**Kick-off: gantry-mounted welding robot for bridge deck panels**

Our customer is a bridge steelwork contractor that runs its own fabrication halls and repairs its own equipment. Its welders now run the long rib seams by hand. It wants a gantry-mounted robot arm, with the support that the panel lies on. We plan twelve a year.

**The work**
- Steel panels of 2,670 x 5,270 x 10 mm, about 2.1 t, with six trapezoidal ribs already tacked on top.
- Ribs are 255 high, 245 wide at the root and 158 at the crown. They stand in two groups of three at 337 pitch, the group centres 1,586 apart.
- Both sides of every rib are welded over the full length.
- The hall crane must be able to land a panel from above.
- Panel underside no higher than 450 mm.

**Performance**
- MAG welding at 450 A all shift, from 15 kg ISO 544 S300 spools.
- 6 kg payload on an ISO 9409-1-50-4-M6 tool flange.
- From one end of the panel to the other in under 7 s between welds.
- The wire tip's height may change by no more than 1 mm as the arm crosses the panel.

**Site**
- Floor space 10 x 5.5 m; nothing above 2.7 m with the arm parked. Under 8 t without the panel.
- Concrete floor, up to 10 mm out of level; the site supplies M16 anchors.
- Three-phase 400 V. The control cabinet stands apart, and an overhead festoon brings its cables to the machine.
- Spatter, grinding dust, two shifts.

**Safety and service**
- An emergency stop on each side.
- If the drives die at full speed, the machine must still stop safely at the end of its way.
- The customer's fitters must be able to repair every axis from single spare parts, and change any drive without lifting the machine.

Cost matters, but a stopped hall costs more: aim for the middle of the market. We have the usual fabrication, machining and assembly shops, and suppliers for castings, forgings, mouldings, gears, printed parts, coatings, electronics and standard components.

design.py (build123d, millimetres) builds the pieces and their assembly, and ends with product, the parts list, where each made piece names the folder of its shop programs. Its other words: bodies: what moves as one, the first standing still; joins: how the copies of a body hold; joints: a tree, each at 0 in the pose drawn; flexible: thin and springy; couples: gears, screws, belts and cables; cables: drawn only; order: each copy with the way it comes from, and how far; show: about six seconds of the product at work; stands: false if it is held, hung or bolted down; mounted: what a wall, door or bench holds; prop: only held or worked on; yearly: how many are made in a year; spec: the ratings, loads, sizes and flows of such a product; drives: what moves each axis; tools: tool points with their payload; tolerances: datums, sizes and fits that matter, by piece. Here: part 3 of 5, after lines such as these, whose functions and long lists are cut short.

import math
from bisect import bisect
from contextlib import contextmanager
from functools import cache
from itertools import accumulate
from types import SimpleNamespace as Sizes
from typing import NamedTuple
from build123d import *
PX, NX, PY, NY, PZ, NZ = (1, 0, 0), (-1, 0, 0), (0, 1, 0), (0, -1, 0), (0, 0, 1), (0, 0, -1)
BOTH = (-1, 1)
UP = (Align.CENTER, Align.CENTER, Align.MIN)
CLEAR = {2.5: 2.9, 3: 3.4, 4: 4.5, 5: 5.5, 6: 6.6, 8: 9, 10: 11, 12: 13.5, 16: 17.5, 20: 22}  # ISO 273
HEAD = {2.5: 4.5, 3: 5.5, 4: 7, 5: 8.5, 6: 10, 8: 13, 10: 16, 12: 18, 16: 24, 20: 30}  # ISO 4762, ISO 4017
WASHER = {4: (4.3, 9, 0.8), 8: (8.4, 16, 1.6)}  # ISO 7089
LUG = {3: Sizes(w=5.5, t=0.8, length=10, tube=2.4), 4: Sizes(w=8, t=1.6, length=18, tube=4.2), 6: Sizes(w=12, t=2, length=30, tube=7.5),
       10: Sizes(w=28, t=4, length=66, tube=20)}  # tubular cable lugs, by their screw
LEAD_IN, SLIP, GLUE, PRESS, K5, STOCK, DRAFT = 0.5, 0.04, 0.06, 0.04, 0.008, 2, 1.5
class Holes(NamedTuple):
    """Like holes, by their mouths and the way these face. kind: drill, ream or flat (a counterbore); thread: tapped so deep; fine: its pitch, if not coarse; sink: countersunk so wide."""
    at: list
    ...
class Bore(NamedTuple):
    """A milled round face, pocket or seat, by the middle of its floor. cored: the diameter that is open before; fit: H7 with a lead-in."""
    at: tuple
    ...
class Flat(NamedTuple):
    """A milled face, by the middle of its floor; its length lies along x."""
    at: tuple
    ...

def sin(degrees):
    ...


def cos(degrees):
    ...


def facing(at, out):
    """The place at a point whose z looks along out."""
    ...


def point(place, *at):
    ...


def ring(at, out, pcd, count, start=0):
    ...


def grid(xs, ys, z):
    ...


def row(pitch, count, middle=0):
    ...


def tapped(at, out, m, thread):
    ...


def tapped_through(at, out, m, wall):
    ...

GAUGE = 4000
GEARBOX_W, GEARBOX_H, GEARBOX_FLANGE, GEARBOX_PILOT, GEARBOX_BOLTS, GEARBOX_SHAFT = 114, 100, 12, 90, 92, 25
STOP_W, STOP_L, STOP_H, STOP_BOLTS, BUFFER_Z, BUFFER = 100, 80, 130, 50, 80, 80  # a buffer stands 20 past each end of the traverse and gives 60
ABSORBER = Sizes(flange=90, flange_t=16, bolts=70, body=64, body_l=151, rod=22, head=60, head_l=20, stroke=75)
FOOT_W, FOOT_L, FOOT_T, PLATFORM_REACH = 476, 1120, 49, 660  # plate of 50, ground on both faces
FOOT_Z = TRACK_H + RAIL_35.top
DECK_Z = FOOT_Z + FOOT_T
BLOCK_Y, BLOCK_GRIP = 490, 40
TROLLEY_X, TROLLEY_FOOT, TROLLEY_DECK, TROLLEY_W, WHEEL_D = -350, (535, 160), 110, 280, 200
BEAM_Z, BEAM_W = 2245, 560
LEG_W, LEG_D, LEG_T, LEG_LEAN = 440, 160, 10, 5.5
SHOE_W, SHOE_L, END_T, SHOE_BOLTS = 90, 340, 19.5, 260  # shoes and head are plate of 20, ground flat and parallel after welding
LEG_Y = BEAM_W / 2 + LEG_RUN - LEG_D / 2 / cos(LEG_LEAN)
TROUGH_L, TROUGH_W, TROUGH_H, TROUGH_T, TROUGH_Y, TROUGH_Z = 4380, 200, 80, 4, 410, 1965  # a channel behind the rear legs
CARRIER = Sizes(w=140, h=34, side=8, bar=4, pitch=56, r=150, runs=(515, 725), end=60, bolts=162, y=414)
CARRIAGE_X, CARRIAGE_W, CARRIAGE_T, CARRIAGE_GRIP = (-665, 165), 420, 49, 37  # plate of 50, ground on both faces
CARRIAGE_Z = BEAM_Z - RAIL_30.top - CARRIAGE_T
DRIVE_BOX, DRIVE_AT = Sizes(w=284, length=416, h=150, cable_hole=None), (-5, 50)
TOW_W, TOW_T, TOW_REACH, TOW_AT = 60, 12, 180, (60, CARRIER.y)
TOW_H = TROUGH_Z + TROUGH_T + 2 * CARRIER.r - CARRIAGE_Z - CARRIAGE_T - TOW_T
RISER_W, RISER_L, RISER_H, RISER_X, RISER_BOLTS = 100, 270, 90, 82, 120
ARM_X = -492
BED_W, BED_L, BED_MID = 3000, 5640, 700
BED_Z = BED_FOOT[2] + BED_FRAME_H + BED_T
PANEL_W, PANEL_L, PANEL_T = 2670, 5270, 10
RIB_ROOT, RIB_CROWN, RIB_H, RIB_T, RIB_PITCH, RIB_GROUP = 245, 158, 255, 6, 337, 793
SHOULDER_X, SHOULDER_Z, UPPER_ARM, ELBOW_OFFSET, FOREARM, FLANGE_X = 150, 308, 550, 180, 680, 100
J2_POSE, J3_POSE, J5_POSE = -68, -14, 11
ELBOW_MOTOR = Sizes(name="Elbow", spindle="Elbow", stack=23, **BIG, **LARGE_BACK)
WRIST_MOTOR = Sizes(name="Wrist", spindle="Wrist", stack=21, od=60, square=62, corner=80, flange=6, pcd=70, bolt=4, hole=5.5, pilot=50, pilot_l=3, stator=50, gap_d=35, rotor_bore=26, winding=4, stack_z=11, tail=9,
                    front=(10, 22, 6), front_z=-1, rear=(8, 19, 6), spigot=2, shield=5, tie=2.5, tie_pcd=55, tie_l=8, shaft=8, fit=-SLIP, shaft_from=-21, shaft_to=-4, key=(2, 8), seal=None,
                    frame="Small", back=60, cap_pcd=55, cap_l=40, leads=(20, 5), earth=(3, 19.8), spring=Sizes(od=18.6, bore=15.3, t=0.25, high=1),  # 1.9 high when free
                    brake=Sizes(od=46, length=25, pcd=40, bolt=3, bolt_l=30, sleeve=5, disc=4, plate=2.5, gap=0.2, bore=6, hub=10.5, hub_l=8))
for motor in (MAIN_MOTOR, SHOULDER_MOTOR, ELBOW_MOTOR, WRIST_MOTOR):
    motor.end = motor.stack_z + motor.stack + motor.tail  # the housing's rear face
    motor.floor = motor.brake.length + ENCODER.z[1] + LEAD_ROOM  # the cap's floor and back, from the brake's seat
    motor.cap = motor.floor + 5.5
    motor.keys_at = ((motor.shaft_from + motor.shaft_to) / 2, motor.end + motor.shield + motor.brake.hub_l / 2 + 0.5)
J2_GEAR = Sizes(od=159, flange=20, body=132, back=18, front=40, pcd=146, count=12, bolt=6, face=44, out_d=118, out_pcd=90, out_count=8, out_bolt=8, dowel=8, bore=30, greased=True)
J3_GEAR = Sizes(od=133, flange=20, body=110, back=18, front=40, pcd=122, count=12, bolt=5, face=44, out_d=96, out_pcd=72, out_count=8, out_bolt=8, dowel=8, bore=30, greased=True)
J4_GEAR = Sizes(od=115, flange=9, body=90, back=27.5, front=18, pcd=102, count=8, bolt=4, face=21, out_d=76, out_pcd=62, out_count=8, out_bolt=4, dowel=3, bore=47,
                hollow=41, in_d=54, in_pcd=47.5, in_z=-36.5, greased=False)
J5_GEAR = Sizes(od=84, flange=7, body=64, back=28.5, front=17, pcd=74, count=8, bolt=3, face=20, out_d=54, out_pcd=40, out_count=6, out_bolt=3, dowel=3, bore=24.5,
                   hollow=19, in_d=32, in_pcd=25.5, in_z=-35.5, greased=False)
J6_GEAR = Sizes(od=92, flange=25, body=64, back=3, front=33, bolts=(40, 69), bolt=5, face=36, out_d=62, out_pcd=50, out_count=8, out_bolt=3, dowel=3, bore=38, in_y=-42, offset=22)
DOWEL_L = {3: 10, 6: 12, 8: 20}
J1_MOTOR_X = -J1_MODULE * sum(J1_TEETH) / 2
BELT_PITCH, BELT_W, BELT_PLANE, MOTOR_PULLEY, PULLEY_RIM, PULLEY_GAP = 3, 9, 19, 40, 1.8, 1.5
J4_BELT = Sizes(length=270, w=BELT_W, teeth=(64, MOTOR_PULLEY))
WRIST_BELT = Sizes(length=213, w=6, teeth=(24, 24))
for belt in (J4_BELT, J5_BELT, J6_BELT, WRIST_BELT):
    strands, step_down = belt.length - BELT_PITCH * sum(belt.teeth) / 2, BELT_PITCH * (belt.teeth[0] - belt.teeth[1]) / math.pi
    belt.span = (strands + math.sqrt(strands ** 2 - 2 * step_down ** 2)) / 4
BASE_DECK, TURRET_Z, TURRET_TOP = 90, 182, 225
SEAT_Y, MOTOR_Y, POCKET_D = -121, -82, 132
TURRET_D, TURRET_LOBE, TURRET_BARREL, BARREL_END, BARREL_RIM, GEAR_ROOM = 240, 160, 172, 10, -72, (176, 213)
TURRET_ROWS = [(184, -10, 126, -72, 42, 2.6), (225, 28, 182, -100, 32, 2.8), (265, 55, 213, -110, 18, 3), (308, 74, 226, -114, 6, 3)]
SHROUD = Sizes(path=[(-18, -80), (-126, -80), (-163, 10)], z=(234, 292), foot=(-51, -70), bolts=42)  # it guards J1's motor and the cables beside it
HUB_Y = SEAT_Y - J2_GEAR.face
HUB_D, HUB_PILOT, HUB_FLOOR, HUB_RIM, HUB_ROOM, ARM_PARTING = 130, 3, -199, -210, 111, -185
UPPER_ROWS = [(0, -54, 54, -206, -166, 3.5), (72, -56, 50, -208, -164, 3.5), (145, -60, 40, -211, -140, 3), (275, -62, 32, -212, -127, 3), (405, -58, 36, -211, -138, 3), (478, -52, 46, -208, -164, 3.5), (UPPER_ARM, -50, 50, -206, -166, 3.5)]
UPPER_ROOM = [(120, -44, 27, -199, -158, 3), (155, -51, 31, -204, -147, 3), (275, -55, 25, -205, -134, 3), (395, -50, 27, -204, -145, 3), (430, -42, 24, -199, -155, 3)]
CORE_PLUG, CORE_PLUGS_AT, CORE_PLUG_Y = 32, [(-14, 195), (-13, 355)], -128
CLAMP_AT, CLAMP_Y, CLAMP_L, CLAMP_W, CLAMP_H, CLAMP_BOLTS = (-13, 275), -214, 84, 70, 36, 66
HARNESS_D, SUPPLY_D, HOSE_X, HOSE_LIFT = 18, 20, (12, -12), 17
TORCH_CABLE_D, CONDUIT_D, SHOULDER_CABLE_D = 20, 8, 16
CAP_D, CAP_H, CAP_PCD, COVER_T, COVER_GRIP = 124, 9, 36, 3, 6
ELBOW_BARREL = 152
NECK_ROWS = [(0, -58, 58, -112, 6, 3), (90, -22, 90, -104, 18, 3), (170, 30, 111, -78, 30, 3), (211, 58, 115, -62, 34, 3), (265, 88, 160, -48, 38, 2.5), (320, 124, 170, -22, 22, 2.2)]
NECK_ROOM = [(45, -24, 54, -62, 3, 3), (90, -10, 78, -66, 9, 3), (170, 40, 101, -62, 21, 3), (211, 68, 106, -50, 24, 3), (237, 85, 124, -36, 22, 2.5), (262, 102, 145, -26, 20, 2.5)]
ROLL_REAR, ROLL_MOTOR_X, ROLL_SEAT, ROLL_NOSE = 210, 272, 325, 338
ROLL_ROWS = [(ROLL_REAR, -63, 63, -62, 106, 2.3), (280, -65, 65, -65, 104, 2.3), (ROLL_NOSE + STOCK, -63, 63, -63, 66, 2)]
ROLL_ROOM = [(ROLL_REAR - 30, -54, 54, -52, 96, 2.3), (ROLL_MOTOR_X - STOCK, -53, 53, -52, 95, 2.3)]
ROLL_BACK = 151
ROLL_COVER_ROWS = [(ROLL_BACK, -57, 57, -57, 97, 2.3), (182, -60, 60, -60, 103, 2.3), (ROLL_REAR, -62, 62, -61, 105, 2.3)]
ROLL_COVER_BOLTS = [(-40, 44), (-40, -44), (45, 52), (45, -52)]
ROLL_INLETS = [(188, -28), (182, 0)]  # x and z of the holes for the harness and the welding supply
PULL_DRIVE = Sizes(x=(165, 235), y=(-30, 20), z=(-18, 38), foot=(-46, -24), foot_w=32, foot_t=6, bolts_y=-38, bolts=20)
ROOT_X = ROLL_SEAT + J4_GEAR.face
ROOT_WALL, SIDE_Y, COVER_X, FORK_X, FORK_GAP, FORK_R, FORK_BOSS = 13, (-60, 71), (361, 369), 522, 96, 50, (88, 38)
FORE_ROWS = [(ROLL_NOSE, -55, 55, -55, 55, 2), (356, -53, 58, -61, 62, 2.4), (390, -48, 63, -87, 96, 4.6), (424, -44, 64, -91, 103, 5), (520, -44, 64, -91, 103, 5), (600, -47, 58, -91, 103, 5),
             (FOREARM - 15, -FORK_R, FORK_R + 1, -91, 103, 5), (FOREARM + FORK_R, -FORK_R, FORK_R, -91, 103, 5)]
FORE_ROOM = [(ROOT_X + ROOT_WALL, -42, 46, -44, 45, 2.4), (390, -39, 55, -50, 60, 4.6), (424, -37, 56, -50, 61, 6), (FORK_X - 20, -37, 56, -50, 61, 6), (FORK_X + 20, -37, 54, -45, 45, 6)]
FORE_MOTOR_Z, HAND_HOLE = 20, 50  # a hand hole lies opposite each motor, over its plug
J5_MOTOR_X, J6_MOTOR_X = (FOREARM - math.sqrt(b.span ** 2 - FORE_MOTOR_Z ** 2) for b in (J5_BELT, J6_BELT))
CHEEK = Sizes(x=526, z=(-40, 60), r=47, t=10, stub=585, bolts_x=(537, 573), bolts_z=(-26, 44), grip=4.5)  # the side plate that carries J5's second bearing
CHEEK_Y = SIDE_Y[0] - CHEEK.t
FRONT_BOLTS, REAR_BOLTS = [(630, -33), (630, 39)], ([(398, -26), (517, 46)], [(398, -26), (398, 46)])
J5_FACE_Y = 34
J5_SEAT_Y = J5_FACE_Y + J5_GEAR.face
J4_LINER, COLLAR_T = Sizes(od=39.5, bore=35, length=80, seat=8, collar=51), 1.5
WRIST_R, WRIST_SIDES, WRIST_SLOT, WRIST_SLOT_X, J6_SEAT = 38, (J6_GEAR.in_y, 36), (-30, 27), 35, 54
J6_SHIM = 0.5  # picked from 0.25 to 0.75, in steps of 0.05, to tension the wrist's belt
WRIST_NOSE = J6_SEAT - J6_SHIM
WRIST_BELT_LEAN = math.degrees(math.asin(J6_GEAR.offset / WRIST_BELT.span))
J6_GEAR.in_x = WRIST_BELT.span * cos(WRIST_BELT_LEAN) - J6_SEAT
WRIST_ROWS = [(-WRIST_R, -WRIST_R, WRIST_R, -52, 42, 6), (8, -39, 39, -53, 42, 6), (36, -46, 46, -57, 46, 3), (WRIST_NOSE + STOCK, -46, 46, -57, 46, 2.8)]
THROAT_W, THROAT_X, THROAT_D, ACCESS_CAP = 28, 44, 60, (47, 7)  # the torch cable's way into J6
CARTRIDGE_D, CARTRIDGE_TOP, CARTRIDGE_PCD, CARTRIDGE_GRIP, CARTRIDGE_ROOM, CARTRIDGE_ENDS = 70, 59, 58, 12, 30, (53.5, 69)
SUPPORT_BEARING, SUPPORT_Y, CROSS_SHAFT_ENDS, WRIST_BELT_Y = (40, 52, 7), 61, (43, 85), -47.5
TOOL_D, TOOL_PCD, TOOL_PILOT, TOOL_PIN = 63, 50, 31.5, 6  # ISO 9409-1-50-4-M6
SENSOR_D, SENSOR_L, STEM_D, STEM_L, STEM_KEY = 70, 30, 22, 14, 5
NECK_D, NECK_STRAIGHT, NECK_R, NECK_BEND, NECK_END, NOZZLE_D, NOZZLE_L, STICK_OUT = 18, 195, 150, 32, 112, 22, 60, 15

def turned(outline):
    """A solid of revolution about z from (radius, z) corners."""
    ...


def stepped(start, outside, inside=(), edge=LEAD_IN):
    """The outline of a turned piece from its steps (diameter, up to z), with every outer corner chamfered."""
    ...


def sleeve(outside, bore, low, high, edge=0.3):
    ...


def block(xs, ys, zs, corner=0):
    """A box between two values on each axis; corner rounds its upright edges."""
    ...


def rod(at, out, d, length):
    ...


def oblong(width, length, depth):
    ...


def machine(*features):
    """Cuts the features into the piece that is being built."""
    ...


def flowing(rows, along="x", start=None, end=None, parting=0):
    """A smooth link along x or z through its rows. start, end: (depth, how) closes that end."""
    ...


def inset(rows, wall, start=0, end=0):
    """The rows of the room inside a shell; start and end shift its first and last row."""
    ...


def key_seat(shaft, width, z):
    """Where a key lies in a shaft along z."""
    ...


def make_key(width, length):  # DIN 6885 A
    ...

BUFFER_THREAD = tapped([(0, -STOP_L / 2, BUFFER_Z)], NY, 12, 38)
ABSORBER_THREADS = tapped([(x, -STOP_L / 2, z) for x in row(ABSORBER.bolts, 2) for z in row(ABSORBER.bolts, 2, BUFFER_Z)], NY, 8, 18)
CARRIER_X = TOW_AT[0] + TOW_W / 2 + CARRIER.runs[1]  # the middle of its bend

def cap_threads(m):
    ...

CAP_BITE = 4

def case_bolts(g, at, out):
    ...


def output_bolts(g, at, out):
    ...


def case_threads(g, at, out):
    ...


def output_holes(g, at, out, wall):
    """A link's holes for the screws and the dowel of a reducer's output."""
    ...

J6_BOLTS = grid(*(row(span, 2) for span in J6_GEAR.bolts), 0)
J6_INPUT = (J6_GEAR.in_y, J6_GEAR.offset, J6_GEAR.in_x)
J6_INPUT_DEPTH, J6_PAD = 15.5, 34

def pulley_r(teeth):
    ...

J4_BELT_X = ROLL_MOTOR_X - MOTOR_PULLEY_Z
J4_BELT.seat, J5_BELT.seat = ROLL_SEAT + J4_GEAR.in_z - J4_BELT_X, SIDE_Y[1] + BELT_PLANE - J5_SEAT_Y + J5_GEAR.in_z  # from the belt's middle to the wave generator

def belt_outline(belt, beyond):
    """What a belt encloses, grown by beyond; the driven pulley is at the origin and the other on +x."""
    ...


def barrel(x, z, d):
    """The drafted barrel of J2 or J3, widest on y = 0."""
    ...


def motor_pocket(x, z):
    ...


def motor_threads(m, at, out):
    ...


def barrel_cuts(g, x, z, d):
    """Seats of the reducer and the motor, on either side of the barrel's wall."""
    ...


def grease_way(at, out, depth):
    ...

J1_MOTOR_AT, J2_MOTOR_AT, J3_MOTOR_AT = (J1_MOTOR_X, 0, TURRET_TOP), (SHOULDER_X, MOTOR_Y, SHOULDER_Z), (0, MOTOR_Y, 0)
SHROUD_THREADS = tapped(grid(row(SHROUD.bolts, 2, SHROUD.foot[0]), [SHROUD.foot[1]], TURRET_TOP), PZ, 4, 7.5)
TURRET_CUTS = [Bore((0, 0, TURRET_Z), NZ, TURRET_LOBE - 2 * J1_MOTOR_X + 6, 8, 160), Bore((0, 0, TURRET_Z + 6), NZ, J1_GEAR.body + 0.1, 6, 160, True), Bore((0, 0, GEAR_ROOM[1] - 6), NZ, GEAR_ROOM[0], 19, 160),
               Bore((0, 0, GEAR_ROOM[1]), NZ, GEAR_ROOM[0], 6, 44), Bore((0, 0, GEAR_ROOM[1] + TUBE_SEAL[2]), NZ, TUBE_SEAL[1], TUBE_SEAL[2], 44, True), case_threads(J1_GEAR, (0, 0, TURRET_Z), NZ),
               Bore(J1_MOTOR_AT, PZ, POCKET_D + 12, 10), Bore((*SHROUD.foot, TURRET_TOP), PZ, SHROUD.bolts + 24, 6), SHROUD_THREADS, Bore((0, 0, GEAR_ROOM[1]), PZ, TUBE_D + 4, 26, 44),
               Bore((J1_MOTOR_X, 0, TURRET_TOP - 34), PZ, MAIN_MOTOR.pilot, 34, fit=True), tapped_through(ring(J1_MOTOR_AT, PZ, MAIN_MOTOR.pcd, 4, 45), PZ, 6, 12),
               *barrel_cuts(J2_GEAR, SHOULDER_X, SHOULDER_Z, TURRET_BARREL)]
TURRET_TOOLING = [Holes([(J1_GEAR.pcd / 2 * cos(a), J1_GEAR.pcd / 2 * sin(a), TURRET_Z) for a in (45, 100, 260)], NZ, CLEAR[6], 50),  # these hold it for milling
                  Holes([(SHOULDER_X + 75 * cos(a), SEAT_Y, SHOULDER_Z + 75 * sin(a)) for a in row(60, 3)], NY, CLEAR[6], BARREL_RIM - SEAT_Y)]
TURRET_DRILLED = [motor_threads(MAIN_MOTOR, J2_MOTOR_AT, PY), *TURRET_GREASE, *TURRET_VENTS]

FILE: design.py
def lens(d, low, high):
    """A round slab on z whose faces fall away from y = 0 for draft."""
    r, rise = d / 2 + 1, d / 2 * sin(DRAFT)
    with BuildPart() as slab:
        with BuildSketch(Plane.YZ):
            Polygon((-r, low), (0, low - rise), (r, low), (r, high), (0, high + rise), (-r, high), align=None)
        extrude(amount=r, both=True)
        add(turned([(0, low - 10), (d / 2, low - 10), (d / 2, high - 5), (d / 2 - 15, high + 10), (0, high + 10)]), mode=Mode.INTERSECT)
    return slab.part


@cache
def turret_skin():
    with BuildPart() as skin:
        add(lens(TURRET_D, TURRET_Z - STOCK, TURRET_TOP + 1))
        add(Pos(J1_MOTOR_X, 0, 0) * lens(TURRET_LOBE, TURRET_Z - STOCK - 1, TURRET_TOP + 4))
        add(flowing(TURRET_ROWS, "z"))
        add(barrel(SHOULDER_X, SHOULDER_Z, TURRET_BARREL))
    return skin.part


def turret_room():
    """The gear room, and the motor's pocket with the side on which it lies open."""
    r, roof, wide = GEAR_ROOM[0] / 2 - 3, GEAR_ROOM[1] - STOCK, POCKET_D / 2 + STOCK
    mouth = facing((SHOULDER_X, 0, SHOULDER_Z), PY) * turned([(0, BARREL_RIM - 1), (wide, BARREL_RIM - 1), (wide + 2, 0), (wide + 0.5, 52), (0, 52)])
    return [turned([(0, TURRET_Z - 38), (r, TURRET_Z - 35), (r, roof - 3), (r - 3, roof), (24, roof), (24, TURRET_TOP + 35), (0, TURRET_TOP + 36)]),
            motor_pocket(SHOULDER_X, SHOULDER_Z) + mouth + Pos(0, 0, SHOULDER_Z) * drafted_slab((SHOULDER_X + 10, SHOULDER_X + 110), (BARREL_RIM, 45), 230)]


def make_turret():
    with BuildPart() as turret:
        add(turret_skin())
        add(turret_room(), mode=Mode.SUBTRACT)
        machine(*TURRET_CUTS, *TURRET_TOOLING, *TURRET_DRILLED)
    return turret.part


def make_shroud():
    x, y = SHROUD.foot
    with BuildPart() as shroud:
        with BuildSketch(Plane.XY.offset(SHROUD.z[0])):
            with BuildLine() as middle:
                FilletPolyline(*SHROUD.path, radius=8)
            trace(middle.line, COVER_T)
        extrude(amount=SHROUD.z[1] - SHROUD.z[0], dir=PZ)
        add(block(row(SHROUD.bolts + 16, 2, x), row(23, 2, y), (TURRET_TOP, SHROUD.z[0] + COVER_GRIP)))
        with Locations(*[(*at[:2], SHROUD.z[0] + COVER_GRIP) for at in SHROUD_THREADS.at]):
            CounterBoreHole(CLEAR[4] / 2, 4, SHROUD.z[0] - TURRET_TOP)
    return shroud.part


ON_J4 = Pos(0, 0, ELBOW_OFFSET)
J4_MOTOR_AT = (ROLL_MOTOR_X, J4_BELT.span, ELBOW_OFFSET)
ELBOW_GREASE, ELBOW_VENT = grease_way((0, -96, 3 - ELBOW_BARREL / 2), NZ, 48), grease_way((3 - ELBOW_BARREL / 2, -96, 0), NX, 48)
ROLL_COVER_THREADS = tapped([(ROLL_REAR, y, ELBOW_OFFSET + z) for y, z in ROLL_COVER_BOLTS], NX, 3, 9)
PULL_DRIVE_THREADS = tapped([(ROLL_MOTOR_X, PULL_DRIVE.bolts_y, z) for z in row(PULL_DRIVE.bolts, 2, ELBOW_OFFSET)], NX, 4, 10)
ELBOW_CUTS = [*barrel_cuts(J3_GEAR, 0, 0, ELBOW_BARREL),
              Bore((ROLL_NOSE, 0, ELBOW_OFFSET), PX, 150, STOCK + 1, 50), Bore((ROLL_SEAT, 0, ELBOW_OFFSET), PX, J4_GEAR.od + 1, ROLL_NOSE - ROLL_SEAT, 76),
              Bore((ROLL_SEAT - 29, 0, ELBOW_OFFSET), PX, J4_GEAR.body, 29, 50, True), Bore((ROLL_MOTOR_X + 5.5, 0, ELBOW_OFFSET), PX, 68, 18.5, 24),
              Bore((ROLL_MOTOR_X - 3, 0, ELBOW_OFFSET), PX, J4_GEAR.hollow + 1, 8.5, 24), case_threads(J4_GEAR, (ROLL_SEAT, 0, ELBOW_OFFSET), PX),
              Bore(J4_MOTOR_AT, NX, WRIST_MOTOR.corner + 2, ROLL_MOTOR_X - ROLL_REAR + 1), Bore((ROLL_MOTOR_X + 22.5, J4_BELT.span, ELBOW_OFFSET), NX, WRIST_MOTOR.pilot + 2, 22.5),
              Bore((ROLL_MOTOR_X, PULL_DRIVE.foot[1], ELBOW_OFFSET), NX, 56, 2 * STOCK)]
ELBOW_DRILLED = [motor_threads(ELBOW_MOTOR, J3_MOTOR_AT, PY), motor_threads(WRIST_MOTOR, J4_MOTOR_AT, NX), ELBOW_GREASE, ELBOW_VENT, ROLL_COVER_THREADS, PULL_DRIVE_THREADS]


@cache
def elbow_skin():
    with BuildPart() as skin:
        add(barrel(0, 0, ELBOW_BARREL))
        add(flowing(NECK_ROWS))
        add(ON_J4 * flowing(ROLL_ROWS))
    return skin.part


@cache
def elbow_room():
    belt_room = facing((J4_BELT_X + 1.5, 0, ELBOW_OFFSET), PX) * belt_outline(J4_BELT, 4)
    with BuildPart() as room:
        add(motor_pocket(0, 0))
        add(facing((0, 0, 0), PY) * turned([(0, BARREL_RIM), (82, BARREL_RIM), (90, BARREL_RIM + 8), (92, 0), (90, 55), (0, 55)]))  # the motor stands free
        add(flowing(NECK_ROOM))
        add(ON_J4 * flowing(ROLL_ROOM))
        add(facing((ROLL_SEAT, 0, ELBOW_OFFSET), PX) * turned([(0, -65), (18, -65), (18, -43), (28, -43), (28, -26), (42, -26), (42, 40), (0, 42)]))
        extrude(belt_room, amount=7.5, both=True)
    return room.part


def make_elbow():
    with BuildPart() as elbow:
        add(elbow_skin())
        add(elbow_room(), mode=Mode.SUBTRACT)
        machine(*ELBOW_CUTS, *ELBOW_DRILLED)
    return elbow.part


def make_elbow_cover():
    seats = [(ROLL_REAR - COVER_GRIP, y, z) for y, z in ROLL_COVER_BOLTS]
    middle, well = sum(ROLL_COVER_ROWS[-1][3:5]) / 2, Pos(4, 0) * oblong(8, 16, 80)
    wells = [Plane((x, y, z), (0, y - middle, z), PX) * well for x, y, z in seats]  # for the screws, open to the outside
    with BuildPart() as room:
        add(flowing(inset(ROLL_COVER_ROWS, COVER_T, COVER_T, 1), start=(17, "flat")))
        add([rod((ROLL_REAR + 2, y, z), NX, 13, 80) for y, z in ROLL_COVER_BOLTS], mode=Mode.SUBTRACT)
    with BuildPart() as cover:
        add(flowing(ROLL_COVER_ROWS, start=(20, "flat")))
        add(facing((ROLL_BACK, 0, 0), NX) * sleeve(66, 54, -2, 2, 1))  # a bead and four bosses on the back
        add([rod(at, NX, 9, 4) for at in ring((ROLL_BACK + 2, 0, 0), NX, 38, 4, 45)])
        for (x, z), d in zip(ROLL_INLETS, (HARNESS_D, SUPPLY_D)):  # a collar for each hose
            add(rod((x, -50, z), NY, d + 9, 20))
            add(rod((x, -40, z), NY, d + 2, 30), mode=Mode.SUBTRACT)
        add(rod((ROLL_BACK + 1, 0, 0), NX, CONDUIT_D + 9, 9))
        add(rod((ROLL_BACK + 5, 0, 0), NX, CONDUIT_D + 2, 13), mode=Mode.SUBTRACT)
        add(room.part, mode=Mode.SUBTRACT)
        add(wells + [rod(at, PX, CLEAR[3], COVER_GRIP + 1) for at in seats], mode=Mode.SUBTRACT)
    return cover.part


def make_pull_drive():
    """Pulls the wire up from the feeder, and joins it with current, gas and coolant in the torch cable."""
    p, sole = PULL_DRIVE, ROLL_MOTOR_X
    with BuildPart() as drive:
        add(block(p.x, p.y, p.z))
        fillet(drive.edges().filter_by(Axis.X), 5)
        add(block((p.x[1] - 1, sole), (p.y[0], p.foot[1]), row(p.foot_w, 2)))
        add(block((sole - p.foot_t, sole), p.foot, row(p.foot_w, 2)))
        machine(Holes([(sole, p.bolts_y, z) for z in row(p.bolts, 2)], PX, CLEAR[4], p.foot_t))
    return drive.part


# ---- Upper arm
def tooling_holes(spots, near, far, extra=0, hollow=False):
    """Holes along y that hold a casting down while both its faces are milled, sunk for the screws' heads."""
    low, high = [(x, near - STOCK, z) for x, z in spots], [(x, far + STOCK + extra, z) for x, z in spots]
    return [Holes(low, NY, 16, STOCK + 5), Holes(high, PY, 16, STOCK + extra + 5), Holes(low, NY, CLEAR[8], 16 if hollow else far - near), *[Holes(high, PY, CLEAR[8], 28)] * hollow]


HUBS = ((0, J2_GEAR), (UPPER_ARM, J3_GEAR))
CAP_THREADS = tapped([p for z, _ in HUBS for p in ring((0, HUB_FLOOR, z), NY, CAP_PCD, 3)], NY, 4, 10)
CLAMP_PLACE = facing((CLAMP_AT[0], CLAMP_Y, CLAMP_AT[1]), NY)
CLAMP_THREADS = tapped([point(CLAMP_PLACE, x, 0, 0) for x in row(CLAMP_BOLTS, 2)], NY, 5, 18)

UPPER_ARM_CUTS = [*(cut for z, g in HUBS for cut in (Bore((0, HUB_Y + HUB_PILOT, z), PY, HUB_D + 10, STOCK + 1), Bore((0, HUB_Y, z), PY, g.out_d, HUB_PILOT, fit=True))),
                  *(cut for x, z in CORE_PLUGS_AT for cut in (Bore((x, CORE_PLUG_Y, z), PY, CORE_PLUG + 18, STOCK + 1), Bore((x, CORE_PLUG_Y - 7, z), PY, CORE_PLUG, 7, 24, True))),
                  *(cut for z, g in HUBS for cut in output_holes(g, (0, HUB_Y, z), PY, HUB_Y - HUB_FLOOR + STOCK)),
                  *(cut for z, _ in HUBS for cut in (Bore((0, HUB_RIM, z), NY, HUB_D + 4, STOCK + 1, 90), Bore((0, HUB_FLOOR, z), NY, HUB_ROOM, HUB_FLOOR - HUB_RIM))),
                  Bore(point(CLAMP_PLACE, 0, 0, 0), NY, CLAMP_L + 36, STOCK + 1), CAP_THREADS, CLAMP_THREADS]
UPPER_ARM_TOOLING = tooling_holes([(19 * cos(a), z + 19 * sin(a)) for z, _ in HUBS for a in (60, 180, 300)], HUB_FLOOR, HUB_Y, HUB_PILOT)


@cache
def upper_arm_skin():
    r, room = HUB_D / 2, HUB_ROOM / 2 - STOCK
    inner, outer, floor = HUB_Y + HUB_PILOT + STOCK, HUB_RIM - STOCK, HUB_FLOOR - STOCK
    hub = turned([(0, outer), (r - 2, outer), (r, ARM_PARTING), (r - 1, inner), (0, inner)])
    dish = turned([(0, floor), (room - 6, floor), (room, outer), (0, outer)])
    with BuildPart() as skin:
        add(flowing(UPPER_ROWS, "z", parting=ARM_PARTING))
        add([facing((0, 0, z), PY) * hub for z, _ in HUBS])
        add([facing((0, 0, z), PY) * dish for z, _ in HUBS], mode=Mode.SUBTRACT)
        add([facing((x, CORE_PLUG_Y, z), PY) * turned([(0, -22), (29, -22), (22, STOCK), (0, STOCK)]) for x, z in CORE_PLUGS_AT])
        with BuildSketch(Plane(CLAMP_PLACE).offset(-18)):  # pad of the hose clamp
            RectangleRounded(CLAMP_L + 4, CLAMP_W + 4, 10)
        extrude(amount=18 + STOCK, taper=5)
    return skin.part


@cache
def upper_arm_room():
    with BuildPart() as room:
        add(flowing(UPPER_ROOM, "z", parting=ARM_PARTING))
        add([facing((x, CORE_PLUG_Y, z), PY) * turned([(0, -25), (14.5, -25), (13, 25), (0, 25)]) for x, z in CORE_PLUGS_AT])
    return room.part


def make_upper_arm():
    with BuildPart() as arm:
        add(upper_arm_skin())
        add(upper_arm_room(), mode=Mode.SUBTRACT)
        machine(*UPPER_ARM_TOOLING, *UPPER_ARM_CUTS)
    return arm.part


CAP_GRIP = 13


def make_hub_cap():
    r, room, depth = CAP_D / 2, HUB_ROOM / 2 - 0.3, HUB_FLOOR - HUB_RIM
    with BuildPart() as cap:
        with BuildSketch(Plane.XZ):
            with BuildLine():
                Polyline((0, CAP_H), (0, CAP_H - COVER_T), (room - COVER_T, 1), (room - COVER_T, -4), (room - 1, -4), (room, -3), (room, 0), (r, 0))
                Spline((r, 0), (r - 10, CAP_H - 3.5), (0, CAP_H), tangents=((-0.3, 1), (-1, 0)))
            make_face()
        revolve(axis=Axis.Z)
        with Locations(*ring((0, 0, -depth), PZ, CAP_PCD, 3)):
            Cylinder(6, depth + CAP_H - COVER_T, align=UP)
        tops = ring((0, 0, CAP_H + 1), PZ, CAP_PCD, 3)
        machine(Holes(tops, PZ, CLEAR[4], 30), Holes(tops, PZ, 8, CAP_H + 1 + depth - CAP_GRIP, "flat"))
    return cap.part


CLAMP_GRIP = 20


def make_hose_clamp():
    with BuildPart() as clamp:
        with BuildSketch(Plane.XZ) as outline:
            Rectangle(CLAMP_L, CLAMP_H, align=(Align.CENTER, Align.MIN))
            fillet(outline.vertices().group_by(Axis.Y)[-1], 12)
            for x, d in zip(HOSE_X, (HARNESS_D, SUPPLY_D)):
                with Locations((x, 0)):
                    SlotCenterToCenter(2 * HOSE_LIFT, d - 0.6, rotation=90, mode=Mode.SUBTRACT)  # grips the hose
        extrude(amount=CLAMP_W / 2, both=True)
        with Locations(*grid([0], row(CLAMP_W / 2, 2), CLAMP_H)):  # two fields between three ribs
            Box(CLAMP_L, CLAMP_W / 4, 6, mode=Mode.SUBTRACT)
        with Locations(*grid(row(CLAMP_BOLTS, 2), [0], CLAMP_H)):
            CounterBoreHole(CLEAR[5] / 2, 5, CLAMP_H - CLAMP_GRIP)
    return clamp.part


# ---- Forearm
FORE_END = FOREARM + FORK_R + 10
J5_MOTOR_AT, J6_MOTOR_AT = (J5_MOTOR_X, SIDE_Y[1], FORE_MOTOR_Z), (J6_MOTOR_X, SIDE_Y[0], FORE_MOTOR_Z)
J5_FLANGE_AT = (FOREARM, J5_SEAT_Y - J5_GEAR.flange, 0)
SIDES = tuple(zip(SIDE_Y, (NY, PY)))
SIDE_THREADS = [tapped([(x, y, z) for x, z in rear] + [(x, front_y, z) for x, z in FRONT_BOLTS], out, 3, 8) for (y, out), rear, front_y in zip(SIDES, REAR_BOLTS, (CHEEK_Y, SIDE_Y[1]))]
FORE_MOTOR_THREADS = [tapped_through(ring(at, out, WRIST_MOTOR.pcd, 4, 45), out, 4, 14) for at, out in ((J6_MOTOR_AT, NY), (J5_MOTOR_AT, PY))]
CHEEK_THREADS = tapped_through([(x, SIDE_Y[0], z) for x in CHEEK.bolts_x for z in CHEEK.bolts_z], NY, 5, 12)
CHEEK_DOWELS = Holes([(sum(CHEEK.bolts_x) / 2, SIDE_Y[0], z) for z in CHEEK.bolts_z], NY, 6, DOWEL_L[6] / 2 + 2, "ream")
J5_CASE_THREADS = tapped_through(case_bolts(J5_GEAR, J5_FLANGE_AT, PY), PY, 3, 9)
FOREARM_CUTS = [*(Flat(((ROOT_X + FORE_END) / 2, y, 8), out, FORE_END - ROOT_X, 130, STOCK) for y, out in SIDES),
                Bore((J5_MOTOR_X, 48, FORE_MOTOR_Z), PY, WRIST_MOTOR.od + 2, SIDE_Y[1] - 48), Bore(J5_FLANGE_AT, PY, J5_GEAR.od + 1, SIDE_Y[1] - J5_FLANGE_AT[1]),
                Bore((FOREARM, FORK_BOSS[1] - 1, 0), PY, J5_GEAR.body, J5_FLANGE_AT[1] - FORK_BOSS[1] + 1, fit=True), J5_CASE_THREADS,
                Bore((J6_MOTOR_X, -38, FORE_MOTOR_Z), NY, WRIST_MOTOR.od + 2, -38 - SIDE_Y[0]), Bore((J5_MOTOR_X, -42, FORE_MOTOR_Z), NY, HAND_HOLE, -42 - SIDE_Y[0]),
                Bore((J6_MOTOR_X, 52, FORE_MOTOR_Z), PY, HAND_HOLE, SIDE_Y[1] - 52), CHEEK_THREADS, CHEEK_DOWELS, *FORE_MOTOR_THREADS, SIDE_THREADS[0]._replace(at=SIDE_THREADS[0].at[:2]), SIDE_THREADS[1],
                Bore((ROLL_NOSE + STOCK, 0, 0), NX, 120, STOCK + 1), Bore((ROOT_X - 2, 0, 0), NX, J4_GEAR.body + 3, 4), Bore((ROOT_X, 0, 0), NX, J4_GEAR.out_d, 2, fit=True),
                Bore((ROOT_X + COLLAR_T, 0, 0), NX, J4_LINER.collar + 1, COLLAR_T), Bore((ROOT_X + J4_LINER.seat, 0, 0), NX, J4_LINER.od, J4_LINER.seat - COLLAR_T, fit=True),
                Bore((ROOT_X + ROOT_WALL + 1, 0, 0), NX, J4_LINER.bore, 6), *output_holes(J4_GEAR, (ROOT_X, 0, 0), NX, ROOT_WALL)]
FOREARM_TOOLING = tooling_holes([(422, -22), (484, -22), (555, -4), (555, 22)], *SIDE_Y, hollow=True)


@cache
def forearm_outside():
    """The casting and its two covers as one body."""
    return flowing(FORE_ROWS, end=(FORK_R, "barrel"))


def beside(y, start=ROOT_X):
    """All that lies outside a side face."""
    return block((start, FORE_END), (y, math.copysign(130, y)), (-80, 80))


@cache
def forearm_skin():
    with BuildPart() as skin:
        add(forearm_outside())
        add([beside(y + out[1] * STOCK) for y, out in SIDES], mode=Mode.SUBTRACT)
    return skin.part


def drafted_slab(xs, ys, height):
    """A core slab between two values of y, tapered both ways from the parting."""
    with BuildPart() as slab:
        for y in ys:
            with BuildSketch(Plane.XZ):
                with Locations((sum(xs) / 2, 0)):
                    Rectangle(xs[1] - xs[0], height)
            extrude(amount=-y, taper=2)
    return slab.part


@cache
def forearm_room():
    with BuildPart() as room:
        add(drafted_slab((FORK_X, FORE_END + 20), row(FORK_GAP, 2), 180))
        add(facing((FOREARM, FORK_BOSS[1], 0), PY) * turned([(0, 0), (FORK_BOSS[0] / 2 - 2, 0), (FORK_BOSS[0] / 2, 12), (0, 12)]), mode=Mode.SUBTRACT)
        add(flowing(FORE_ROOM))
        add(drafted_slab((CHEEK.stub, FORE_END + 20), (SIDE_Y[0] - STOCK - 8, 1), 180))
    return room.part


def make_forearm():
    with BuildPart() as forearm:
        add(forearm_skin())
        add(forearm_room(), mode=Mode.SUBTRACT)
        machine(*FOREARM_TOOLING, *FOREARM_CUTS)
    return forearm.part


CHEEK_HEADS = [(x, z, CHEEK.t) for x, _, z in CHEEK_THREADS.at]
CHEEK_CUTS = [Bore((FOREARM, 0, -1), PZ, SUPPORT_BEARING[1], CHEEK.t + 1, SUPPORT_BEARING[1] - 6, True), Holes(CHEEK_HEADS, PZ, CLEAR[5], CHEEK.t + 1),
              Holes(CHEEK_HEADS, PZ, HEAD[5] + 1.5, CHEEK.t - CHEEK.grip, "flat"), Holes([(x, z, CHEEK.t) for x, _, z in CHEEK_DOWELS.at], PZ, 6.02, CHEEK.t + 1, "ream"),
              tapped_through([(*at, CHEEK.t) for at in FRONT_BOLTS], PZ, 3, CHEEK.t)]


def cheek_outline():
    """In the forearm's x and z."""
    low, high = CHEEK.z
    with BuildSketch() as outline:
        with BuildLine():
            Polyline((FOREARM, CHEEK.r), (CHEEK.x, high), (CHEEK.x, low), (FOREARM, -CHEEK.r))
            ThreePointArc((FOREARM, -CHEEK.r), (FOREARM + CHEEK.r, 0), (FOREARM, CHEEK.r))
        make_face()
    return outline.sketch


def make_cheek_plate():
    outline = cheek_outline()
    with BuildPart() as plate:
        extrude(outline, amount=CHEEK.t, dir=PZ)
        machine(*CHEEK_CUTS)
    return plate.part


def pulley_room():
    """What a motor's pulley sweeps over the side face, with the motor anywhere in its holes."""
    with BuildPart() as room:
        Cylinder(pulley_r(MOTOR_PULLEY) + 2 + PULLEY_GAP, BELT_PLANE + BELT_W / 2 + PULLEY_RIM + PULLEY_GAP, align=UP)
        fillet(room.edges().sort_by(Axis.Z)[-1], PULLEY_GAP)
    return room.part


def side_cover(y, out, start, threads, motor_at, over=()):
    seats = [(x, seat + out[1] * COVER_GRIP, z) for x, seat, z in threads.at]
    with BuildPart() as room:
        add(flowing(inset(FORE_ROWS, COVER_T, 0, -COVER_T), end=(FORK_R - COVER_T, "barrel")))
        add(beside(y - out[1], start + 3 * COVER_T), mode=Mode.INTERSECT)
        add([rod((x, y - 2 * out[1], z), out, 12, 50) for x, _, z in seats], mode=Mode.SUBTRACT)
    with BuildPart() as cover:
        add(forearm_outside())
        add(beside(y, start), mode=Mode.INTERSECT)
        add([room.part, facing(motor_at, out) * pulley_room(), *over], mode=Mode.SUBTRACT)
        add([rod(at, out, 7, 50) for at in seats], mode=Mode.SUBTRACT)
        machine(Holes(seats, out, CLEAR[3], COVER_GRIP))
    return cover.part


def make_j6_cover():
    return side_cover(*SIDES[0], COVER_X[0], SIDE_THREADS[0], J6_MOTOR_AT, [block((CHEEK.x - 0.3, FORE_END), (CHEEK_Y, 0), (-80, 80))])


def make_j5_cover():
    return side_cover(*SIDES[1], COVER_X[1], SIDE_THREADS[1], J5_MOTOR_AT)


LINER_OUTLINE = stepped(0, [(J4_LINER.od + 2 * PRESS, J4_LINER.seat - COLLAR_T), (J4_LINER.collar, J4_LINER.seat - 0.1), (J4_LINER.od, J4_LINER.length)], [(J4_LINER.bore, J4_LINER.length)], 0.7)


def make_j4_liner():
    """Keeps the cables off the reducer's spinning bore; its collar is trapped under the reducer's output."""
    with BuildPart() as liner:
        add(turned(LINER_OUTLINE))
    return liner.part


# ---- Wrist. The cartridge and its shaft have z outward from the wrist's centre
CROSS_BEARING = WRIST_MOTOR.front
CARTRIDGE_OUTLINE = stepped(-WRIST_SIDES[0] - 2, [(ACCESS_CAP[0] - SLIP, -WRIST_SIDES[0]), (CARTRIDGE_D, CARTRIDGE_TOP), (SUPPORT_BEARING[0] + 3, SUPPORT_Y), (SUPPORT_BEARING[0] - SLIP, CARTRIDGE_ENDS[1])],
                            [(CARTRIDGE_ROOM, CARTRIDGE_ENDS[0]), (CROSS_BEARING[1], CARTRIDGE_ENDS[0] + CROSS_BEARING[2]), (18, CARTRIDGE_ENDS[1] - CROSS_BEARING[2]), (CROSS_BEARING[1], CARTRIDGE_ENDS[1])])
CARTRIDGE_HEADS = ring((0, 0, CARTRIDGE_TOP), PZ, CARTRIDGE_PCD, 4, 45)
CARTRIDGE_HOLES = [Holes(CARTRIDGE_HEADS, PZ, CLEAR[4], CARTRIDGE_TOP + WRIST_SIDES[0]), Holes(CARTRIDGE_HEADS, PZ, HEAD[4] + 1, CARTRIDGE_TOP + WRIST_SIDES[0] - CARTRIDGE_GRIP, "flat")]
BELT_WINDOW = Sizes(at=(CARTRIDGE_D / 4 + 5, 0, 52), length=CARTRIDGE_D / 2 + 28, w=28, depth=12)
CROSS_SHAFT_OUTLINE = stepped(CROSS_SHAFT_ENDS[0], [(8 - SLIP, CARTRIDGE_ENDS[0]), (CROSS_BEARING[0] + K5, CARTRIDGE_ENDS[1]), (8 - SLIP, CROSS_SHAFT_ENDS[1])], edge=0.3)
CROSS_KEYS = [key_seat(8, 2, (a + b) / 2) for a, b in zip(CROSS_SHAFT_ENDS, CARTRIDGE_ENDS)]


def make_cartridge():
    with BuildPart() as cartridge:
        add(turned(CARTRIDGE_OUTLINE))
        with BuildSketch(Plane(origin=BELT_WINDOW.at)):
            SlotOverall(BELT_WINDOW.length, BELT_WINDOW.w)
        extrude(amount=-BELT_WINDOW.depth, mode=Mode.SUBTRACT)
        machine(*CARTRIDGE_HOLES)
    return cartridge.part


def make_cross_shaft():
    with BuildPart() as shaft:
        add(turned(CROSS_SHAFT_OUTLINE))
        add([seat * make_key(*WRIST_MOTOR.key) for seat in CROSS_KEYS], mode=Mode.SUBTRACT)
    return shaft.part


EAR_GRIP, WRIST_COVER_H = 4.5, 15.5
ALONG_BELT = facing((0, 0, 0), NY) * Rot(0, 0, WRIST_BELT_LEAN)
CARTRIDGE_THREADS = tapped_through([point(ALONG_BELT, x, y, -WRIST_SIDES[0]) for x, y, _ in CARTRIDGE_HEADS], NY, 4, WRIST_SLOT[0] - WRIST_SIDES[0])
WRIST_COVER_BOLTS = grid((41, 50), [0], WRIST_COVER_H)
WRIST_COVER_THREADS = tapped([point(ALONG_BELT, x, y, -WRIST_SIDES[0]) for x, y, _ in WRIST_COVER_BOLTS], NY, 3, 7)
J6_CASE_THREADS = tapped([(WRIST_NOSE, y, z) for y, z, _ in J6_BOLTS], PX, J6_GEAR.bolt, 11.5)
WRIST_CUTS = [Bore((WRIST_NOSE, 0, 0), PX, 124, STOCK + 1, THROAT_D - 10), Bore((WRIST_NOSE - J6_GEAR.back, 0, 0), PX, J6_GEAR.body, J6_GEAR.back, THROAT_D - 10, True), J6_CASE_THREADS,
              Bore((0, WRIST_SIDES[1], 0), PY, FORK_BOSS[0] + 4, 11), Bore((0, J5_FACE_Y, 0), PY, J5_GEAR.out_d, 2, fit=True), *output_holes(J5_GEAR, (0, J5_FACE_Y, 0), PY, J5_FACE_Y - WRIST_SLOT[1]),
              Bore((10, WRIST_SIDES[0], 0), NY, 126, STOCK), Bore((0, WRIST_SLOT[0] + 1, 0), NY, ACCESS_CAP[0], WRIST_SLOT[0] + 1 - WRIST_SIDES[0], fit=True), CARTRIDGE_THREADS, WRIST_COVER_THREADS,
              Holes(output_bolts(J5_GEAR, (0, WRIST_SLOT[1], 0), NY), NY, 6.5, J5_FACE_Y - WRIST_SLOT[1] - EAR_GRIP, "flat")]


@cache
def wrist_skin():
    with BuildPart() as skin:
        add(flowing(WRIST_ROWS, start=(WRIST_R, "barrel")))
        add(beside(WRIST_SIDES[0] - STOCK, -2 * WRIST_R), mode=Mode.SUBTRACT)
    return skin.part


@cache
def wrist_room():
    with BuildPart() as room:
        add(drafted_slab((-WRIST_R - 20, WRIST_SLOT_X), WRIST_SLOT, 130))
        add(drafted_slab((-WRIST_R - 19, 2 - WRIST_R), (WRIST_SIDES[0] - 8, 1), 100))  # draft on the ear's tip
        add(drafted_slab((0, THROAT_X), row(THROAT_W, 2), 130))
        add(facing((0, 0, 0), PX) * turned([(0, 0), (24, 0), (24, WRIST_SLOT_X - 4), (THROAT_D / 2, THROAT_X - 2), (THROAT_D / 2, J6_SEAT + 25), (0, J6_SEAT + 26)]))
    return room.part


def make_wrist():
    with BuildPart() as wrist:
        add(wrist_skin())
        add(wrist_room(), mode=Mode.SUBTRACT)
        machine(*WRIST_CUTS)
    return wrist.part


def make_j6_shim():
    """Lies under the case of J6's reducer, and moves its input pulley away from J5."""
    g = J6_GEAR
    with BuildPart() as shim:
        with BuildSketch():
            Circle(g.od / 2)
            Circle(g.body / 2 + 0.25, mode=Mode.SUBTRACT)
            with Locations((g.in_y + 0.5, 0)):  # clear of the belt's cover
                Rectangle(g.od, g.od, align=(Align.MAX, Align.CENTER), mode=Mode.SUBTRACT)
            with Locations(*J6_BOLTS):
                Circle(CLEAR[g.bolt] / 2, mode=Mode.SUBTRACT)
        extrude(amount=J6_SHIM)
    return shim.part


def make_wrist_cover():
    """Closes the wrist's belt in, from the cartridge to J6's input; x runs along the belt."""
    first, last = (x for x, _, _ in WRIST_COVER_BOLTS)
    with BuildPart() as cover:
        for wall, mode in ((0, Mode.ADD), (COVER_T, Mode.SUBTRACT)):
            with BuildSketch():
                SlotCenterPoint((WRIST_BELT.span / 2, 0), (0, 0), J6_PAD - 2 * wall)
            extrude(amount=WRIST_COVER_H - wall, mode=mode)
        with BuildSketch():
            SlotCenterPoint(((first + last) / 2, 0), (last, 0), 10)
        extrude(amount=WRIST_COVER_H)
        Hole(CARTRIDGE_D / 2 + 0.2)
        with Locations(*WRIST_COVER_BOLTS):
            CounterBoreHole(CLEAR[3] / 2, 3.2, WRIST_COVER_H - COVER_GRIP)
    return cover.part


TOOL_T, TOOL_GRIP = FLANGE_X - J6_SEAT - J6_GEAR.face, 6
TOOL_FLANGE_OUTLINE = stepped(-3, [(J6_GEAR.bore - SLIP, 0), (TOOL_D - SLIP / 2, TOOL_T)], [(TOOL_PILOT, TOOL_T)])
TOOL_THREADS = tapped_through(ring((0, 0, TOOL_T), PZ, TOOL_PCD, 4, 45), PZ, 6, TOOL_T)
TOOL_PIN_HOLE = Holes(ring((0, 0, TOOL_T), PZ, TOOL_PCD, 1, 90), PZ, TOOL_PIN, TOOL_T + 1, "ream")
TOOL_FLANGE_CUTS = [*output_holes(J6_GEAR, (0, 0, TOOL_T), PZ, TOOL_T), Holes(output_bolts(J6_GEAR, (0, 0, TOOL_T), PZ), PZ, 6.5, TOOL_T - TOOL_GRIP, "flat"), TOOL_THREADS, TOOL_PIN_HOLE]


def make_tool_flange():
    with BuildPart() as flange:
        add(turned(TOOL_FLANGE_OUTLINE))
        machine(*TOOL_FLANGE_CUTS)
    return flange.part


SENSOR_GRIP, STEM_FLAT, STEM_SCREW_L = 12, STEM_D / 2 - 1, 20
STEM_THREAD = Holes([(-SENSOR_D / 2, 0, SENSOR_L - 9)], NX, 5, SENSOR_D / 2 - STEM_FLAT, "flat", SENSOR_D / 2 - STEM_FLAT - 0.1)


def make_shock_sensor():
    tops, pilot, seat = ring((0, 0, SENSOR_L), PZ, TOOL_PCD, 4, 45), (TOOL_PILOT - SLIP) / 2, SENSOR_L - STEM_L
    with BuildPart() as sensor:
        add(turned([(pilot - 2, -5), (pilot - LEAD_IN, -5), (pilot, LEAD_IN - 5), (pilot, 0), (SENSOR_D / 2, 0), (SENSOR_D / 2, SENSOR_L - 6), (24, SENSOR_L), (STEM_D / 2, SENSOR_L), (STEM_D / 2, seat), (pilot - 2, seat - 4)]))
        add(block((0, STEM_D / 2 + 2.2), row(STEM_KEY, 2), (seat, SENSOR_L)), mode=Mode.SUBTRACT)  # the keyway that clocks the torch
        machine(Holes(tops, PZ, CLEAR[6], SENSOR_L), Holes(tops, PZ, HEAD[6] + 1, SENSOR_L - SENSOR_GRIP, "flat"), STEM_THREAD,
                Holes([(x, y, 0) for x, y, _ in TOOL_PIN_HOLE.at], NZ, TOOL_PIN + 0.02, DOWEL_L[TOOL_PIN] / 2 + 1, "flat"))
    return sensor.part


NOZZLE_PLACE = Pos(0, NECK_R, NECK_STRAIGHT) * Rot(-NECK_BEND, 0, 0) * Pos(0, -NECK_R, NECK_END - NOZZLE_L)


def make_torch_neck():
    with BuildPart() as neck:
        with BuildLine(Plane.YZ):
            straight = Line((0, 0), (0, NECK_STRAIGHT))
            bend = JernArc(straight @ 1, straight % 1, NECK_R, -NECK_BEND)
            Line(bend @ 1, bend @ 1 + (bend % 1) * (NECK_END - NOZZLE_L + 20))
        with BuildSketch():
            Circle(NECK_D / 2)
            Circle(2.5, mode=Mode.SUBTRACT)
        sweep()
        add(turned(stepped(-STEM_L, [(STEM_D - SLIP, 0), (28, 4), (24, 32), (30, 72), (22, 85)], [(6, 85)], 1)))  # holder
        add(block((-STEM_D / 2 - 2, -STEM_FLAT), row(STEM_KEY - SLIP / 2, 2), (2 - STEM_L, 0)))
        add(block((STEM_FLAT, STEM_D), row(STEM_D, 2), row(6, 2, STEM_THREAD.at[0][2] - SENSOR_L)), mode=Mode.SUBTRACT)  # flat for the set screw
        add(NOZZLE_PLACE * turned([(0, 19), (4, 19), (4, NOZZLE_L - 8), (0.6, NOZZLE_L - 2), (0.6, NOZZLE_L + STICK_OUT), (0, NOZZLE_L + STICK_OUT)]))  # contact tip and wire
    return neck.part


def make_gas_nozzle():
    with BuildPart() as nozzle:
        add(turned([(NECK_D / 2, 0), (NOZZLE_D / 2, 0), (NOZZLE_D / 2, NOZZLE_L - 14), (8.5, NOZZLE_L), (7, NOZZLE_L), (NECK_D / 2, NOZZLE_L - 14)]))
    return nozzle.part


# ---- Where each copy stands, in the order of assembly
PLACES, BODIES, JOINS, ORDER = {}, {"ground": []}, [], []
OPEN = [ORDER]
WORLD = Location()


def way(place, local):
    return [round(v, 5) for v in (place * Pos(*local)).position - place.position]


def copy_of(name, body, place):
    PLACES.setdefault(name, []).append(place)
    BODIES.setdefault(body, []).append(f"{name}-{len(PLACES[name])}")
    return BODIES[body][-1]


def step(copies, place=WORLD, side=PZ, travel=60, **more):
    OPEN[-1].append({"put": list(copies), **(more or {"from": way(place, side), "travel": travel})})
    return copies


def put(name, body, place, side=PZ, travel=60, **more):
    """One copy, which comes from that side of its own."""
    return step([copy_of(name, body, place)], place, side, travel, **more)[0]


def put_all(name, body, places, side=PZ, travel=60, **more):
    return step([copy_of(name, body, place) for place in places], places[0], side, travel, **more)


def screw(body, place, threads, length, grip, singly=False, washers=False, **more):
    """A cap screw in each of the tapped holes, through grip of what it holds."""
    places = [place * facing(at, threads.out) * Pos(0, 0, grip) for at in threads.at]  # each is set with sealing thread locker
    if washers:
        put_all(f"Washer M{threads.d}", body, places, travel=length)
        places = [seat * Pos(0, 0, WASHER[threads.d][2]) for seat in places]
    for some in [[one] for one in places] if singly else [places]:
        put_all(f"Screw M{threads.d}x{length}", body, some, **{"travel": length + 2, **more})


def join(how, first, *others):
    JOINS.extend([first, other, how] for other in others)


@contextmanager
def aside(name, place=WORLD, side=PZ, travel=200):
    """Builds a group aside, and then fits it."""
    OPEN.append([])
    yield
    ORDER.append({"group": name, "steps": OPEN.pop()})
    step(["@" + name], place, side, travel)


FEET = {side: Pos(side * GAUGE / 2, 0, FOOT_Z) for side in BOTH}
HAND = {-1: "left", 1: "right"}
BEAM, CARRIAGE, OVER = Pos(0, 0, BEAM_Z), Pos(0, 0, CARRIAGE_Z), Rot(180, 0, 0)
TOW_ARM = CARRIAGE * Pos(*TOW_AT, CARRIAGE_T + TOW_H)
TROUGH = Pos(0, TROUGH_Y, TROUGH_Z)
CARRIER_BEND = Pos(CARRIER_X, CARRIER.y, TROUGH_Z + TROUGH_T + CARRIER.h / 2 + CARRIER.r)
TROLLEY = FEET[-1] * Pos(TROLLEY_X, 0, FOOT_T)
WORK_CLAMP = Pos(-RIB_GROUP - RIB_PITCH, BED_MID + PANEL_L / 2, BED_Z + PANEL_T + RIB_H)
BASE = Pos(ARM_X, 0, CARRIAGE_Z - RISER_H) * Rot(0, 180, 0)
UPPER = BASE * Pos(SHOULDER_X, 0, SHOULDER_Z) * Rot(0, J2_POSE, 0)
ELBOW = UPPER * Pos(0, 0, UPPER_ARM) * Rot(0, J3_POSE, 0)
FORE = ELBOW * ON_J4
WRIST = FORE * Pos(FOREARM, 0, 0) * Rot(0, J5_POSE, 0)
REDUCER_AT = {"J1": BASE * facing((0, 0, TURRET_Z), NZ), "J2": BASE * facing((SHOULDER_X, SEAT_Y, SHOULDER_Z), NY), "J3": ELBOW * facing((0, SEAT_Y, 0), NY),
              "J4": FORE * facing((ROLL_SEAT, 0, 0), PX), "J5": FORE * facing((FOREARM, J5_SEAT_Y, 0), NY), "J6": WRIST * facing((J6_SEAT, 0, 0), PX)}
OUTPUT_AT = {joint: place * Rot(0, 0, {"J2": -J2_POSE, "J3": J3_POSE, "J5": -J5_POSE}.get(joint, 0)) for joint, place in REDUCER_AT.items()}
MOTOR_AT = {"J1": BASE * Pos(*J1_MOTOR_AT), "J2": BASE * facing(J2_MOTOR_AT, PY), "J3": ELBOW * facing(J3_MOTOR_AT, PY), "J4": ELBOW * facing(J4_MOTOR_AT, NX),
            "J5": FORE * facing(J5_MOTOR_AT, NY) * Pos(0, 0, -WRIST_MOTOR.flange), "J6": FORE * facing(J6_MOTOR_AT, PY) * Pos(0, 0, -WRIST_MOTOR.flange)}
CROSS, J6_PINION = WRIST * ALONG_BELT, REDUCER_AT["J6"] * facing(J6_INPUT, NX)
TOOL = REDUCER_AT["J6"] * Pos(0, 0, J6_GEAR.face)
TORCH = TOOL * Pos(0, 0, TOOL_T + SENSOR_L) * Rot(0, 0, 180)
GEARMOTOR_AT = {**{f"{HAND[s]} travel": FEET[s] * Pos(0, -BLOCK_Y, FOOT_T) for s in BOTH}, "traverse": CARRIAGE * Pos(*DRIVE_AT) * OVER}
PLUG_AT, DRIVEN_BY, MESH, MOTOR_BACKS = {}, {}, {}, []


def turned_for(side):
    return Rot(0, 0, 90 - 90 * side)


def leg_place(side, end):
    return Pos(side * GAUGE / 2, end * LEG_Y, DECK_Z + END_T) * Rot(end * LEG_LEAN, 0, 0)


def leg_plate_place(side, end, face):
    middle = face * (LEG_D - LEG_T) / 2
    return leg_place(side, end) * Pos(0, middle + LEG_T / 2, (LEG_T / 2 - end * middle) * sin(LEG_LEAN) / cos(LEG_LEAN)) * Rot(90, 0, 0)


def fit_end_stop(body, place, hydraulic=False):
    put("End stop", body, place, travel=120)
    screw(body, place, tapped(grid(row(STOP_BOLTS, 2), [0], 0), PZ, 16, 24), 150, STOP_H)
    face = place * facing(BUFFER_THREAD.at[0], NY)
    if hydraulic:
        step([copy_of(name, body, face) for name in ("Shock absorber", "Shock absorber rod")], face)
        screw(body, place, ABSORBER_THREADS, 30, ABSORBER.flange_t)
    else:
        put("Buffer", body, face, travel=35)


def fit_lug(name, body, place, thread, length, *turns):
    """A lug for each of the turns, all under one screw."""
    turns, thick = turns or [0], LUG[thread.d].t
    for k, turn in enumerate(turns):
        put(name, body, place * facing(thread.at[0], thread.out) * Pos(0, 0, k * thick) * Rot(0, 0, turn))
    screw(body, place, thread, length, len(turns) * thick)

def fit_gearmotor(name, kind, axis, body, plate, threads, rack):
    place = GEARMOTOR_AT[name]
    with aside(f"{name} drive", place):
        DRIVEN_BY[name] = step([copy_of(f"{kind} gearmotor", body, place), copy_of(f"{kind} gearmotor shaft", f"{name} pinion", place)])
        pinion = put(f"{kind} pinion", f"{name} pinion", place * Pos(0, 0, -axis.drop), NZ)
        join("glue", pinion, DRIVEN_BY[name][1])  # keyed, and bonded against backlash
    screw(body, plate, threads, 25, GEARBOX_FLANGE)
    MESH[name] = [pinion, rack]


def fit_bearing(name, place, inner_body, outer_body, shaft, side, how="press"):
    """Fast on its shaft; the outer ring slides in its seat."""
    inner, _ = step([copy_of(f"Bearing {name} inner", inner_body, place), copy_of(f"Bearing {name} outer", outer_body, place)], place, side)
    join(how, inner, shaft)


def cap_motor(joint, m, body):
    shield_place = MOTOR_AT[joint] * Pos(0, 0, m.end)
    back = shield_place * Pos(0, 0, m.shield)
    with aside(f"{joint} motor cap", back):
        join("glue", put(f"{m.frame} motor cap", body, back), put("Motor plug", body, PLUG_AT[joint]))
    screw(body, shield_place, cap_threads(m), m.cap_l, m.cap_l - CAP_BITE)
